**Background**
We build medium-voltage contactors that switch motors, transformers and capacitors. Each contactor needs three vacuum interrupters: sealed tubes in which one contact moves away from another to break the current. The contactor supplies the drive, the contact springs and the working stops. We need a tube that a fitter can replace whole, at 30,000 a year.

**Goals**
- Rated 7.2 kV, 630 A, 50 Hz. Breaks 6.3 kA and carries it for 4 s.
- Withstands 32 kV for one minute and 60 kV impulse when open.
- Resistance between terminals at most 60 µΩ.
- One million operations and 20 years without servicing.
- When the drive and braid are disconnected, the tube closes itself with 40 to 100 N, with new or worn contacts.
- Opening and holding open takes at most 160 N, with a 50 N side pull from the braid at the moving terminal.
- Moving mass at most 0.5 kg.
- Works cost about €60.

**Constraints**
- Room: 75 mm across, and 160 mm from busbar face to moving terminal face when closed.
- Creepage along the outside at least 110 mm. Indoor enclosure, up to 1,000 m altitude, to IEC 62271-106.
- The drive lifts the moving contact 5 ± 1 mm, follows up to 3 mm of contact wear, and adds up to 300 N when closed.
- Fixed terminal: sits on a bar end 30 x 10 mm with an 11 mm hole, held by an M10 bolt.
- Moving terminal: takes an M10 stud through a braid lug with a 10.5 mm hole.
- Both terminals are tightened to 20 N·m with ordinary spanners. A fitter may forget to hold the moving terminal against turning.

# The design

**What closes the tube, and how thick the stem may be**

A sliding seal will not hold a vacuum for 20 years, so the moving contact needs a metal bellows. I put the vacuum outside the bellows and air inside it. The atmosphere then pushes the contacts together, and the bellows diameter sets the closing force.

The stem comes first. It takes an M10 thread in its end and needs keyways to stop it twisting the bellows. At 18 mm diameter, keyways 2.5 mm deep would leave 1.5 mm of copper beside the thread. At 23 mm they leave 4 mm. A guide round the stem is 26 mm across, so the bellows has a 27 mm bore and is 37 mm outside. Its mean diameter is 32 mm: 804 mm² × 0.101 N/mm² = 81 N.

A 30 mm stem would carry current more easily, but it loses twice. With the same guide and folds the mean diameter becomes 39 mm and the atmosphere gives 121 N, over the 100 N limit. The stem alone would also weigh more than 0.5 kg.

The bellows is hydroformed 316L, 0.1 mm thick, with 17 folds. I estimate its rate at 4.9 N/mm. Fitted 0.5 mm short, it brings the closing force to 84 N. With 3 mm of wear it is stretched 2.5 mm and the force falls to 69 N.

**Fitting a long guide into 160 mm**

The braid pulls sideways, so the guide must be long: 38 mm, with 0.1 mm play. Standing it on top of the upper cap is simplest, but even the cap's lower shoulder is 122.5 mm above the busbar, so the guide would end at 160.5 mm or more before any terminal began. I hang it down inside the bellows instead. Only 7 mm shows above that shoulder, the stem stands 15 mm proud, and the tube is 144.5 mm tall.

The guide is glass-filled, flame-retardant nylon. It cannot go through a furnace, so it goes on last. Two keys run in the stem's keyways and meet them after about 0.25° of twist. Ten studs on the guide press into holes in a sheet-steel retainer, whose rim is laser stitched to the cap. A collar on the stem meets the guide's lower end after 7 mm, which protects the bellows when the tube is out of the contactor.

**One ceramic, with the arc screen inside**

The arc throws metal vapour, which would coat the insulator and make it conduct. A screen must surround the contacts and touch neither terminal. One way is to clamp it between two insulating tubes, but that makes four ceramic-to-metal seals instead of two. For the €60 aim I use one alumina tube with a ledge inside. The screen drops onto the ledge's cone, and a bead rolled out beneath keeps it there. Glass would soften at brazing heat.

The contacts are 30 mm across. With 8.5 mm to the screen, a 1 mm wall and 1.5 mm to the ceramic, the bore is 52 mm.

The ceramic is 104 mm long, short of the 110 mm creepage, and I want a tenth in hand for dust. A plain tube of 121 mm would make the whole 161.5 mm tall. One shed 10 mm deep would gain enough, but would be 84 mm across. Eleven shallow ribs, 66 mm across at 8 mm pitch, fit both limits. The surface path is about 10.1 mm for each 8 mm pitch, so nine pitches add 19 mm and the creepage is about 123 mm.

**Joining steel to ceramic**

Caps in an iron-nickel-cobalt alloy would match the ceramic's expansion, but they cost several times as much as stainless and are magnetic, so they would heat round a 630 A conductor. I use drawn 304L caps with a flat copper ring between cap and ceramic. Cooling through 800 K, steel and ceramic differ by about 10 × 10⁻⁶ × 800 × 59 = 0.47 mm on diameter, and the soft copper takes that up. A 2.5 mm washer stiffens the fixed cap's floor against the braid's pull.

End shields with rolled rims hide the brazed ceramic edges from the field. A drawn shield covers the bellows and joins its lower end to the stem.

**Current and arc**

Both stems are chromium copper. The narrowest section is the moving stem's 19 mm shank: 630 / 284 = 2.2 A/mm². At 6.3 kA for 4 s it warms by about 12 K. The contacts are plain copper-chromium discs. Slotted contacts that steer the arc suit larger currents and cost more, so I start without them at 6.3 kA.

**Making 30,000 a year**

- The ceramic is pressed isostatically, turned green and fired. Its ends and ledge are ground, which needs stock there.
- Caps, shields, rings and retainer come from dies, each in one sheet thickness.
- The fixed stem is cold headed, because turning it from 34 mm bar would cut away half the copper. The moving stem has no wide flange, so it is turned from bar and milled.
- The contacts are pressed and sintered.
- The guide is moulded, then broached. Moulding draft over 38 mm would take 0.33 mm a side from a fit of 0.05 mm.
- Brazing wire and a getter strip, which absorbs stray gas, are bought.

**Order of assembly**

The end shields and getter are laser welded in place first. The moving end, made up of cap, bellows, stem, bellows shield and contact, is brazed near 900 °C and leak tested while it is still open. The screen is beaded into the ceramic. Then everything is stacked in a jig, pumped down and brazed shut near 820 °C, below the first braze. After conditioning, the guide and its retainer slide down the keyways and are welded on.

**Check against the brief**

- Room: met, 66 mm across and 144.5 mm tall.
- Creepage: met, about 123 mm. This suits indoor use only.
- Self-closing force: met by calculation, 84 N new and 69 N worn. At 1,000 m it is about 10 N less. With the braid still on, friction from its side pull can take off 20 to 40 N more. The bellows rate is to be tested.
- Opening force: met by calculation. At a 6 mm gap the bellows needs 113 N. The side pull puts about 2.1 × 50 N on the guide, and at a friction of 0.22 that adds 23 N. The moving parts weigh 3 N, so it takes about 140 N in all, against 160 N allowed. Dry nylon can reach a friction of 0.4, which would make it 158 N, so friction and bellows rate must be measured before release.
- Moving mass: met, about 0.35 kg (stem 0.28, contact and bellows shield 0.03 each).
- Stroke and wear: met. The stop comes at 7 mm, and with 3 mm of wear the bellows shield still clears the screen by 3.7 mm.
- Added 300 N: met. With the atmosphere it makes 384 N, or 1.4 N/mm² in the shank, and it runs straight into the busbar without loading the ceramic.
- Resistance: to be tested. The stems account for about 8 µΩ; the rest depends on the contact faces.
- Rated duty, breaking 6.3 kA, carrying it for 4 s without welding the contacts, and withstand: to be tested, to IEC 62271-106. At 60 kV a 5 mm gap sees 12 kV/mm and a 4 mm gap 15 kV/mm, so the test belongs at 4 mm.
- One million operations and 20 years: to be tested, on the bellows, on internal pressure, and on the nylon guide's wear and ageing in the stem's heat.
- Terminals: met by calculation, with M10 threads 20 mm deep. 20 N·m pulls about 10 kN, or 42 N/mm² on half the thread cylinder over 15 mm, where soft copper shears at about 150 N/mm².
- Tightening without holding back: to be tested, and the weak spot. The guide gives a little, so I estimate that 9 N·m of the 20 reaches the bellows, which yields near 11.5 N·m. Flats for a 21 mm spanner let the fitter hold the stem, and the instructions must say so.
- Cost: not costed, so the €60 isn't shown until the pieces and furnace time are priced. The single ceramic, stainless caps, plain contacts and headed stem serve it. The price of a sealed tube is that it cannot be repaired.

design.py (build123d, millimetres) builds the pieces and their assembly, and ends with product, the parts list, where each made piece names the folder of its shop programs. Its other words: bodies: what moves as one, the first standing still; joins: how the copies of a body hold; joints: a tree, each at 0 in the pose drawn; holds_by: the pair that keeps a setting, or hand, or load; stops: copies that meet at the end of a range; springs: their two ends; order: each copy with the way it comes from, and how far; show: about six seconds of the product at work; stands: false if it is held, hung or bolted down; mounted: what a wall, door or bench holds; set: formed after fitting; tube: a soft hose that may be pinched shut; part_of: the larger machine; carries: the load of its use; yearly: how many are made in a year; spec: the ratings, loads, sizes and flows of such a product; tools: tool points with their payload; fills: oil, gas, sand, potting or vacuum in a vessel, not drawn.

FILE: design.py
"""Vacuum interrupter for a 7.2 kV, 630 A contactor, standing closed on its fixed terminal."""
from math import cos, radians, sin, tan

from build123d import *


# Envelope
ENVELOPE_H, RIB_D, ROOT_D, BAND_D = 104, 66, 60.5, 64
RIBS_BELOW, RIBS_ABOVE, RIB_PITCH, FIRST_RIB = 4, 7, 8, 5
RIB_FLANK, BAND_FLANK, END_FLANK = 50, 30, 12  # degrees off the axis
BAND_BLEND, ENVELOPE_EDGE = 3, 0.3
BORE_D, LEDGE_D, LEDGE_TOP, LEDGE_H, LEDGE_R = 52, 45, 27, 2, 1
CONE_SLOPE = tan(radians(30))  # of the ledge's seat, which centres the vapour shield, and of the shields' steps

# Sheet pieces
BEND, CURL = 2, 2  # inside radius of a drawn step and outside radius of a curled end, in thicknesses
RING_D, RING_T, FILLET_R = 63, 1, 1
RING_HOLE = 54
CAP_D, CAP_H, CAP_R = 60, 6.5, 3
CAP_T, CAP_HOLE = 1.2, 27
BACKING_D, BACKING_T = CAP_D - 2 * CAP_R, 2.5  # stiffens the fixed cap's floor
RETAINER_D, RETAINER_H, RETAINER_R = 45, 7, 3
RETAINER_T = 1
DENT_R, DENT_DROP, DENT_ANGLE, DENT_BLEND = 1.8, 4, 45, 0.5
END_SHIELD_D, END_SHIELD_H, END_SHIELD_T, END_SHIELD_HOLE = 48, 11, 0.6, 42.2
ROLL_W, ROLL_H = 2.5, 1.8  # of the end shield's rim
HOOD_D, HOOD_H, HOOD_T = 40.5, 34.5, 0.8  # bellows shield
VAPOUR_D, VAPOUR_NECK, VAPOUR_H, VAPOUR_T, BEAD = 49, 44.4, 43, 1, 2
GETTER, GETTER_AT = (12, 4, 0.3), 16

# Conductors
STEM_D, STEM_PROUD, EDGE = 23, 15, 0.5
FLATS, FLATS_L = 20.8, 16  # ISO 272 width 21 (20.67 to 21) for the spanner
KEYWAY_W, KEYWAY_DEPTH, KEYWAY_L, KEYWAY_CUTTER = 4, 2.5, 58, 16  # one on each side, running out on the cutter's circle
PAD_D, PAD_H = 34, 3.5
THREAD_D, PITCH, THREAD_L = 10, 1.5, 20  # ISO metric M10 for a bar end or lug at each terminal, 20 N m with 15 or more engaged
CORE_D, DRILL_L, DRILL_POINT = THREAD_D - PITCH, THREAD_L + 3 * PITCH, 140
DRILL_TIP = CORE_D / 2 / tan(radians(DRILL_POINT / 2))
BRAZE_PLAY, PUNCHED_PLAY = 0.1, 0.3  # off a spigot in a bored or sized seat, and in a punched hole
SHOULDER_H, COLLAR_D, SHANK_D = 4, 24.5, 19
SOCKET_D, SPIGOT_H = 12, 1.5
CONTACT_D, CONTACT_H, CONTACT_R = 30, 5, 1.5
SOCKET_H, HOOD_HOLE = SPIGOT_H + BRAZE_PLAY, SHANK_D + BRAZE_PLAY

# Bellows, and the drawn wells in cap and shield that its cuffs are lapped into
GAP, STROKE, EROSION = 5, 7, 3  # rated gap (4 to 6), overtravel stop, wear of both contacts
BELLOWS_D, BELLOWS_BORE, BELLOWS_H, BELLOWS_FREE = 37, 27, 45, 45.5  # over the cuffs
BELLOWS_PLY, BELLOWS_FOLDS, CUFF_H = 0.1, 17, 1.5
WELL_D, WELL_R, WELL_H, HOOD_WELL = BELLOWS_D + BRAZE_PLAY, 0.6, 4, 3
CUFF_STOP = 0.4  # the well's corner stops the cuff so far from its floor

# Guide
GUIDE_D, GUIDE_H, GUIDE_PLAY, DRAFT = 26, 38, 0.1, 0.5
FLANGE_D, FLANGE_H = 39, RETAINER_H - RETAINER_T - WELL_H
STUDS, STUD_HOLE, STUD_CIRCLE, STUD_GRIP = 10, 3, 33, 0.1
KEY_W, KEY_H = KEYWAY_W - GUIDE_PLAY, 2.1  # the bellows' air passes under the keys
GUIDE_HOLE, RETAINER_HOLE = GUIDE_D + GUIDE_PLAY, GUIDE_D + PUNCHED_PLAY

# Heights above the pad's face
Z_ENVELOPE = PAD_H + CAP_H + RING_T
Z_CAP_TOP = Z_ENVELOPE + ENVELOPE_H + RING_T + CAP_H
Z_FLOOR, Z_CEILING = PAD_H + CAP_T + BACKING_T, Z_CAP_TOP - CAP_T
Z_GUIDE = Z_CAP_TOP + RETAINER_H
Z_TOP = Z_GUIDE + STEM_PROUD
Z_BELLOWS = Z_CEILING + WELL_H - CUFF_STOP - BELLOWS_H
Z_COLLAR = Z_BELLOWS - CUFF_STOP
Z_CONTACT = 48
Z_STEM, Z_ARC = Z_CONTACT + CONTACT_H, Z_CONTACT + GAP / 2

FIXED_H, MOVING_H = Z_CONTACT - CONTACT_H, Z_TOP - Z_STEM
SHANK_H, JOURNAL_H = Z_COLLAR - Z_STEM, STEM_PROUD + GUIDE_H + STROKE
SEAT_DROP = Z_ARC - Z_ENVELOPE - LEDGE_TOP
UP, OVER = (Align.CENTER, Align.CENTER, Align.MIN), (180, 0, 0)


def half_section(*corners):
    """Sketch to revolve about Z, from corners (r, z) or rounded corners (r, z, radius)."""
    with BuildSketch(Plane.XZ) as sketch:
        with BuildLine():
            Polyline([corner[:2] for corner in corners], close=True)
        make_face()
        for r, z, radius in (corner for corner in corners if len(corner) == 3):
            fillet(sketch.vertices().sort_by_distance((r, z, 0))[0], radius)
    return sketch.sketch


def sheet(t, *corners):
    """Section of a wall, t thick, on the left of a line of corners (r, z) and bends (r, z, inside radius)."""
    points = [Vector(*corner[:2]) for corner in corners]
    normals = [Vector(a.Y - b.Y, b.X - a.X).normalized() for a, b in zip(points, points[1:])]
    near, far = [], []
    for (r, z, *bend), before, after in zip(corners, normals[:1] + normals, normals + normals[-1:]):
        across, left = (before + after) * t / (1 + before.dot(after)), before.cross(after).Z > 0
        near.append((r, z, *(radius + t if left else radius for radius in bend)))
        far.append((r + across.X, z + across.Y, *(radius if left else radius + t for radius in bend)))
    return half_section(*near, *reversed(far))


def curled(t, *corners):
    """Section of a wall whose upper end is rolled inward through three quarters of a turn, which hides the cut edge from the field."""
    (r, top), radius = corners[-1], CURL * t
    wall = sheet(t, *corners[:-1], (r, top - radius))
    with BuildSketch(Plane.XZ) as sketch:
        with Locations((r - radius, top - radius)):
            Circle(radius)
            Circle(radius - t, mode=Mode.SUBTRACT)
            Rectangle(radius, radius, align=(Align.MIN, Align.MAX), mode=Mode.SUBTRACT)
        add(Plane.XZ.to_local_coords(wall))
    return sketch.sketch


def cup(d, h, t, hole, corner):
    """Drawn cup with a pierced floor on z = 0."""
    with BuildPart() as part:
        revolve(sheet(t, (hole / 2, 0), (d / 2, 0, corner - t), (d / 2, h)), Axis.Z)
    return part.part


def washer(d, hole, t):
    with BuildPart() as part:
        with BuildSketch():
            Circle(d / 2)
            Circle(hole / 2, mode=Mode.SUBTRACT)
        extrude(amount=t)
    return part.part


def dent(radius):
    """Rounded bar that lies across the retainer's corner."""
    with BuildPart() as part:
        with Locations(Location((0, RETAINER_D / 2, DENT_DROP), (-DENT_ANGLE, 0, 0))):
            with Locations((0, DENT_R)):
                Cylinder(radius, 2 * RETAINER_H, rotation=(0, 0, 90))
    return part.part


def rib_row(first, count, below, above):
    """Corners of a row of ribs, which runs out to the band's diameter at the slopes below and above."""
    flank = radians(RIB_FLANK)
    overshoot = (RIB_PITCH * tan(flank) - (RIB_D - ROOT_D)) / 4
    radius = overshoot / (1 / cos(flank) - 1)
    corners = []
    for i in range(count):
        z = first + i * RIB_PITCH
        low, high = radians(below) if i == 0 else flank, radians(above) if i == count - 1 else flank
        reach, lean = radius / cos((low + high) / 2), (high - low) / 2
        corners.append((RIB_D / 2 - radius + reach * cos(lean), z + reach * sin(lean), radius))
        corners.append((ROOT_D / 2 - overshoot, z + RIB_PITCH / 2, radius))
    return corners[:-1]


def make_envelope(stock=0):
    """Ribbed alumina tube; stock is left on the ends and on the ledge's cone, which are ground."""
    lower = rib_row(FIRST_RIB, RIBS_BELOW, END_FLANK, BAND_FLANK)
    upper = rib_row(ENVELOPE_H - FIRST_RIB - (RIBS_ABOVE - 1) * RIB_PITCH, RIBS_ABOVE, BAND_FLANK, END_FLANK)
    band, bore, ledge = BAND_D / 2, BORE_D / 2, LEDGE_D / 2
    run_out, seat = (upper[0][0] - band) / tan(radians(BAND_FLANK)), LEDGE_TOP + stock
    with BuildPart() as part:
        revolve(half_section(
            (bore, 0, ENVELOPE_EDGE), (band, 0, ENVELOPE_EDGE), *lower,
            (band, lower[-1][1] + run_out, BAND_BLEND), (band, upper[0][1] - run_out, BAND_BLEND),
            *upper, (band, ENVELOPE_H, ENVELOPE_EDGE), (bore, ENVELOPE_H, ENVELOPE_EDGE),
            (bore, seat + (bore - ledge) / CONE_SLOPE, LEDGE_R), (ledge, seat, LEDGE_R),
            (ledge, LEDGE_TOP - LEDGE_H, LEDGE_R), (bore, LEDGE_TOP - LEDGE_H - (bore - ledge), LEDGE_R)), Axis.Z)
        if stock:
            extrude(part.faces().filter_by(Plane.XY), stock)
    return part.part


def make_seal_ring():
    return washer(RING_D, RING_HOLE, RING_T)


def make_braze_ring():
    """Wire ring as it has run: a fillet from the seal ring up the cap's wall."""
    with BuildPart() as part:
        with BuildSketch(Plane.XZ):
            with Locations((CAP_D / 2 + FILLET_R, FILLET_R)):
                Rectangle(FILLET_R, FILLET_R, align=Align.MAX)
                Circle(FILLET_R - BRAZE_PLAY, mode=Mode.SUBTRACT)
        revolve(axis=Axis.Z)
    return part.part


def make_backing_washer():
    return washer(BACKING_D, CAP_HOLE, BACKING_T)


def make_fixed_cap():
    return cup(CAP_D, CAP_H, CAP_T, CAP_HOLE, CAP_R)


def make_moving_cap():
    """The bellows' well stands out of its floor, under the retainer, and carries the guide."""
    r, well = CAP_D / 2, WELL_D / 2 + CAP_T
    with BuildPart() as part:
        revolve(sheet(CAP_T, (GUIDE_HOLE / 2, 0), (well, 0, WELL_R), (well, WELL_H, WELL_R),
                      (r, WELL_H, CAP_R - CAP_T), (r, WELL_H + CAP_H)), Axis.Z)
    return part.part


def make_end_shield():
    """Its rim is rolled away from the ceramic, with the cut edge sunk behind it; its flange fills the flat of the cap's floor."""
    r, t, flange = END_SHIELD_D / 2, END_SHIELD_T, END_SHIELD_H - END_SHIELD_T
    with BuildPart() as part:
        revolve(sheet(t, (END_SHIELD_HOLE / 2, ROLL_H), (r - ROLL_W, ROLL_H, t / 2), (r - ROLL_W, 0, t), (r, 0, t),
                      (r, flange, t), (BACKING_D / 2, flange)), Axis.Z)
    return part.part


def vapour_shoulder():
    """Bends of the vapour shield's cone, measured from its middle."""
    return [(d / 2, SEAT_DROP + (LEDGE_D - d) / 2 / CONE_SLOPE, VAPOUR_T) for d in (VAPOUR_D, VAPOUR_NECK)]


def make_vapour_shield():
    """One seamless barrel round the arc, beaded under the ledge; its soft copper yields to the ceramic as the braze cools."""
    neck, t = VAPOUR_NECK / 2, VAPOUR_T
    barrel, end, under = [(VAPOUR_D / 2, 0), *vapour_shoulder()], (neck, VAPOUR_H / 2), SEAT_DROP + LEDGE_H + neck - LEDGE_D / 2
    bead = (neck, under, t), (neck + BEAD, under + BEAD, t), (neck, under + 2 * BEAD, t)
    with BuildPart() as part:
        revolve(curled(t, *barrel, end), Axis.Z)
        revolve(Rotation(*OVER) * curled(t, *barrel, *bead, end), Axis.Z)
    return part.part


def make_bellows_shield():
    """It covers the bellows; while the contacts are open its rim lies inside the end shield, where there is no field."""
    r, well, bend = HOOD_D / 2, WELL_D / 2 + HOOD_T, BEND * HOOD_T
    with BuildPart() as part:
        revolve(sheet(HOOD_T, (HOOD_HOLE / 2, 0), (well, 0, WELL_R), (well, HOOD_WELL, bend), (r, HOOD_WELL + (r - well) / CONE_SLOPE, bend),
                      (r, HOOD_H)), Axis.Z)
    return part.part


def make_guide_retainer():
    """Ready-formed cup; its dent indexes the guide, and its holes grip the guide's studs and take their torque."""
    r, t = RETAINER_D / 2, RETAINER_T
    with BuildPart() as bulge:
        revolve(half_section((0, 0), (r, 0, RETAINER_R), (r, RETAINER_H), (0, RETAINER_H)), Axis.Z)
        add(dent(DENT_R + t), mode=Mode.INTERSECT)
    with BuildPart() as part:
        add(cup(RETAINER_D, RETAINER_H, t, RETAINER_HOLE, RETAINER_R))
        add(bulge.part)
        add(dent(DENT_R), mode=Mode.SUBTRACT)
        hollow = part.faces().sort_by_distance((0, r - DENT_DROP / 2, DENT_DROP / 2))[0]
        fillet(hollow.edges(), DENT_BLEND)
        with PolarLocations(STUD_CIRCLE / 2, STUDS):
            Hole(STUD_HOLE / 2)
    return part.part


def guide_bore(stock=0):
    """Round bore with two keys: parallel, or drafted while it has stock."""
    with BuildPart() as part:
        with BuildSketch():
            Circle((STEM_D + GUIDE_PLAY) / 2 - stock)
            with GridLocations(STEM_D, 0, 2, 1):
                Rectangle(2 * (KEY_H + stock), KEY_W + 2 * stock, mode=Mode.SUBTRACT)
        extrude(amount=GUIDE_H, taper=DRAFT if stock else 0)
    return part.part


def make_guide_bush(stock=0):
    """Its keys meet the stem after 0.25 degrees of twist; the bellows bears 0.7."""
    r, seat, notch = GUIDE_D / 2, RETAINER_T + FLANGE_H, dent(DENT_R + RETAINER_T + PUNCHED_PLAY)
    with BuildPart() as part:
        revolve(half_section((0, 0), (r, 0), (r, RETAINER_T), (FLANGE_D / 2, RETAINER_T), (FLANGE_D / 2, seat), (r, seat),
                             (r - (GUIDE_H - seat) * tan(radians(DRAFT)), GUIDE_H), (0, GUIDE_H)), Axis.Z)
        with PolarLocations(STUD_CIRCLE / 2, STUDS):
            Cylinder((STUD_HOLE + STUD_GRIP) / 2, RETAINER_T, align=UP)
        chamfer(part.edges().group_by(Axis.Z)[0], 2 * STUD_GRIP)
        add([notch, guide_bore(stock)], mode=Mode.SUBTRACT)
    return part.part


def make_fixed_stem():
    pad, shoulder, spigot = PAD_D / 2, (CAP_HOLE - PUNCHED_PLAY) / 2, (SOCKET_D - BRAZE_PLAY) / 2
    with BuildPart() as part:
        Cylinder(pad, PAD_H, align=UP)
        chamfer(part.edges().sort_by(Axis.Z)[0], EDGE)
        with Locations((0, 0, PAD_H)):
            Cylinder(shoulder, SHOULDER_H, align=UP)
        Cylinder(STEM_D / 2, FIXED_H, align=UP)
        Cylinder(spigot, FIXED_H + SPIGOT_H, align=UP)
        chamfer(part.edges().sort_by(Axis.Z)[-1], EDGE)
        with Locations(Rotation(*OVER)):
            CounterSinkHole(THREAD_D / 2, THREAD_D / 2 + EDGE, THREAD_L, 90)
        revolve(half_section((0, 0), (CORE_D / 2, 0), (CORE_D / 2, DRILL_L), (0, DRILL_L + DRILL_TIP)), Axis.Z, mode=Mode.SUBTRACT)
    return part.part


def make_moving_stem():
    """One rod from contact to terminal; its collar seats the bellows shield and stops on the guide."""
    with BuildPart() as part:
        with Locations((0, 0, -SPIGOT_H)):
            Cylinder((SOCKET_D - BRAZE_PLAY) / 2, SPIGOT_H, align=UP)
        Cylinder(SHANK_D / 2, SHANK_H, align=UP)
        with Locations((0, 0, SHANK_H)):
            Cylinder(COLLAR_D / 2, MOVING_H - JOURNAL_H - SHANK_H, align=UP)
            Cylinder(STEM_D / 2, MOVING_H - SHANK_H, align=UP)
        ends = part.edges().sort_by(Axis.Z)
        chamfer([ends[0], ends[-1]], EDGE)
        with BuildSketch(Plane.XY.offset(MOVING_H)):
            with GridLocations(0, FLATS + STEM_D, 1, 2):
                Rectangle(STEM_D, STEM_D)
        extrude(amount=-FLATS_L, mode=Mode.SUBTRACT)
        with BuildSketch(Plane.XZ):
            with Locations((0, MOVING_H)), GridLocations(STEM_D - 2 * KEYWAY_DEPTH + KEYWAY_CUTTER, 0, 2, 1):
                SlotCenterToCenter(2 * KEYWAY_L, KEYWAY_CUTTER, rotation=90)
        extrude(amount=KEYWAY_W / 2, both=True, mode=Mode.SUBTRACT)
        with Locations((0, 0, MOVING_H)):
            CounterSinkHole(THREAD_D / 2, THREAD_D / 2 + EDGE, THREAD_L, 90)
        floor = MOVING_H - DRILL_L
        revolve(half_section((0, MOVING_H), (0, floor - DRILL_TIP), (CORE_D / 2, floor), (CORE_D / 2, MOVING_H)), Axis.Z, mode=Mode.SUBTRACT)
    return part.part


def make_contact():
    with BuildPart() as part:
        Cylinder(CONTACT_D / 2, CONTACT_H, align=UP)
        fillet(part.edges().sort_by(Axis.Z)[-1], CONTACT_R)
        fillet(part.edges().sort_by(Axis.Z)[0], EDGE)
        Cylinder(SOCKET_D / 2, SOCKET_H, align=UP, mode=Mode.SUBTRACT)
    return part.part


def make_bellows():
    """The air in it and its own spring close the contacts with 84 N; 109 N holds the rated gap."""
    with BuildPart() as part:
        Cylinder(BELLOWS_D / 2, BELLOWS_H, align=UP)
        Hole(BELLOWS_BORE / 2)
    return part.part


def make_getter():
    with BuildPart() as part:
        Box(*GETTER, align=UP)
    return part.part


if __name__ == "__main__":
    ring, braze, contact, end_shield = make_seal_ring(), make_braze_ring(), make_contact(), make_end_shield()
    assembly = Compound(children=[
        Location((0, 0, Z_ENVELOPE)) * make_envelope(),  # Envelope-1
        Location((0, 0, Z_ENVELOPE - RING_T)) * ring,  # Seal ring-1
        Location((0, 0, Z_ENVELOPE + ENVELOPE_H)) * ring,  # Seal ring-2
        Location((0, 0, PAD_H + CAP_H), OVER) * braze,  # Braze ring-1
        Location((0, 0, Z_CAP_TOP - CAP_H)) * braze,  # Braze ring-2
        Location((0, 0, PAD_H)) * make_fixed_cap(),  # Fixed cap-1
        Location((0, 0, PAD_H + CAP_T)) * make_backing_washer(),  # Backing washer-1
        Location((0, 0, Z_CAP_TOP + WELL_H), OVER) * make_moving_cap(),  # Moving cap-1
        Location((0, 0, Z_FLOOR + END_SHIELD_H), OVER) * end_shield,  # End shield-1
        Location((0, 0, Z_CEILING - END_SHIELD_H)) * end_shield,  # End shield-2
        Location((0, 0, Z_ARC)) * make_vapour_shield(),  # Vapour shield-1
        Location((0, GETTER_AT, Z_FLOOR)) * make_getter(),  # Getter-1
        Location((0, 0, 0)) * make_fixed_stem(),  # Fixed stem-1
        Location((0, 0, FIXED_H)) * contact,  # Contact-1
        Location((0, 0, Z_STEM), OVER) * contact,  # Contact-2
        Location((0, 0, Z_STEM)) * make_moving_stem(),  # Moving stem-1
        Location((0, 0, Z_COLLAR - HOOD_T)) * make_bellows_shield(),  # Bellows shield-1
        Location((0, 0, Z_BELLOWS)) * make_bellows(),  # Bellows-1
        Location((0, 0, Z_GUIDE), OVER) * make_guide_retainer(),  # Guide retainer-1
        Location((0, 0, Z_GUIDE), OVER) * make_guide_bush(),  # Guide bush-1
    ])


def stacked(first, *others, way=1):
    """Steps that lower each copy onto those before it; way is -1 for a stack that is built upside down."""
    return [{"put": [first]}, *({"put": [name], "from": [0, 0, way], "travel": Z_TOP} for name in others)]


product = {
    "name": "Vacuum interrupter 7.2 kV 630 A",
    "yearly": 30000,
    "part_of": "vacuum contactor",
    "pieces": {
        "Envelope": {"folder": "envelope", "material": "ceramic Al2O3", "finish": "#deded9 glaze"},
        "Seal ring": {"folder": "seal_ring", "material": "copper OFHC", "finish": "copper"},
        "Fixed cap": {"folder": "fixed_cap", "material": "stainless steel 304L", "finish": "polished stainless steel"},
        "Moving cap": {"folder": "moving_cap", "material": "stainless steel 304L", "finish": "polished stainless steel"},
        "Backing washer": {"folder": "backing_washer", "material": "stainless steel 304L", "finish": "stainless steel"},
        "End shield": {"folder": "end_shield", "material": "stainless steel 304L", "finish": "stainless steel"},
        "Vapour shield": {"folder": "vapour_shield", "material": "copper OFHC", "finish": "copper", "set": True},
        "Bellows shield": {"folder": "bellows_shield", "material": "stainless steel 304L", "finish": "stainless steel"},
        "Bellows": {"folder": "bellows", "material": "stainless steel 316L", "finish": "stainless steel"},
        "Fixed stem": {"folder": "fixed_stem", "material": "copper CuCr1Zr", "finish": "nickel",
                       "threads": [{"male": False, "d": THREAD_D, "pitch": PITCH, "from": [0, 0, 0], "to": [0, 0, THREAD_L]}]},
        "Moving stem": {"folder": "moving_stem", "material": "copper CuCr1Zr", "finish": "nickel",
                        "threads": [{"male": False, "d": THREAD_D, "pitch": PITCH, "from": [0, 0, MOVING_H], "to": [0, 0, MOVING_H - THREAD_L]}]},
        "Contact": {"folder": "contact", "material": "copper-chromium contact", "finish": "copper"},  # 25% chromium
        "Guide retainer": {"folder": "guide_retainer", "material": "stainless steel 304L", "finish": "polished stainless steel"},
        "Guide bush": {"folder": "guide_bush", "material": "PA6-GF30 V0", "finish": "#8c2f26 plastic"},
        "Braze ring": {"bought": "silver-copper-palladium brazing wire 0.7, ring 60", "material": "fine silver", "finish": "copper",
                       "grams": 0.7},
        "Getter": {"bought": "getter strip, Zr-V-Fe on nickel, 12 x 4 x 0.3", "material": "nickel alloy 200", "finish": "blackened steel",
                   "grams": 0.1},
    },
    "bodies": {"tube": ["Envelope-1"], "stem": ["Moving stem-1", "Contact-2", "Bellows shield-1"]},
    "joins": [
        # Laser stitches, in a jig, before the furnace
        ["Getter-1", "Backing washer-1", "weld"], ["End shield-1", "Backing washer-1", "weld"], ["End shield-2", "Moving cap-1", "weld"],
        ["Contact-2", "Moving stem-1", "braze"], ["Bellows shield-1", "Moving stem-1", "braze"],
        ["Bellows-1", "Moving cap-1", "braze"],
        # A second run in the vacuum furnace, at 820 C, seals the tube
        ["Backing washer-1", "Fixed cap-1", "braze"],
        ["Fixed stem-1", "Fixed cap-1", "braze"], ["Contact-1", "Fixed stem-1", "braze"],
        ["Fixed cap-1", "Seal ring-1", "braze"], ["Braze ring-1", "Fixed cap-1", "braze"], ["Seal ring-1", "Envelope-1", "braze"],
        ["Moving cap-1", "Seal ring-2", "braze"], ["Braze ring-2", "Moving cap-1", "braze"], ["Seal ring-2", "Envelope-1", "braze"],
        ["Vapour shield-1", "Envelope-1", "braze"],
        # The guide is pressed into its retainer on the bench and finds its angle on the stem's keyways;
        # eight pulsed laser stitches, 6 long and 0.4 deep, then fix the retainer's rim with no force on the sealed tube
        ["Guide bush-1", "Guide retainer-1", "press"], ["Guide retainer-1", "Moving cap-1", "weld"],
    ],
    # The contactor opens it and the atmosphere holds it shut; worn contacts meet as low as -EROSION, new ones at 0
    "joints": [{"name": "stroke", "type": "slide", "on": "tube", "moves": "stem", "at": [0, 0, Z_GUIDE], "axis": [0, 0, 1],
                "range": [0, STROKE], "holds_by": "load"}],
    "stops": [{"joint": "stroke", "at": 0, "between": ["Contact-2", "Contact-1"]},
              {"joint": "stroke", "at": STROKE, "between": ["Moving stem-1", "Guide bush-1"]}],  # saves the bellows; the contactor stops sooner
    "springs": [{"copy": "Bellows-1", "from": ["stem", [0, 0, Z_BELLOWS]], "to": ["tube", [0, 0, Z_BELLOWS + BELLOWS_H]]}],
    "fills": [{"in": "Envelope-1", "of": "vacuum", "litres": 0.15}],
    "order": [
        {"group": "fixed end", "steps": stacked("Backing washer-1", "Getter-1", "End shield-1")},
        {"group": "shielded cap", "steps": stacked("Moving cap-1", "End shield-2", way=-1)},
        {"group": "shielded envelope", "steps": stacked("Envelope-1", "Vapour shield-1")},  # the bead is rolled here
        # In both furnace runs a jig centres the stack, with a sleeve in the guide's place
        {"group": "moving end", "steps": stacked("@shielded cap", "Bellows-1", "Moving stem-1", "Bellows shield-1", "Contact-2", way=-1)},
        {"group": "sealed tube", "steps": stacked(
            "Fixed stem-1", "Fixed cap-1", "@fixed end", "Contact-1", "Braze ring-1", "Seal ring-1", "@shielded envelope",
            "Seal ring-2", "@moving end", "Braze ring-2")},
        {"group": "guide", "steps": stacked("Guide bush-1", "Guide retainer-1")},
        *stacked("@sealed tube", "@guide"),
    ],
    "show": [{"move": {"stroke": to}, "seconds": 1} for to in (GAP, 0) * 3],
    "carries": [{"on": ["Moving stem-1"], "newtons": 400}],  # contact spring and atmosphere
    "stands": False,
    "mounted": ["Fixed stem-1"],  # bolted to the contactor's busbar
    "spec": {
        "volts": 7200, "amps": 630, "hz": 50, "ka": 6.3, "bil_kv": 60, "watts_lost": 24, "cooling": "AN",
        "size": [RIB_D, RIB_D, Z_TOP], "grams": 1215,
        "mates": [["Fixed stem-1", "M10"], ["Moving stem-1", "M10"]],
        "swap": {"pull": [0, -1, 0], "grip": "Envelope-1", "release": "M10 busbar bolt and M10 drive stud", "live": False, "tools": True},
        "loads": [{"joint": "stroke", "newtons": 140},
                  {"on": "Moving stem-1", "newtons": 200, "way": [1, 0, 0], "at": [0, 0, Z_TOP]}],  # a fitter's push from the side
    },
}
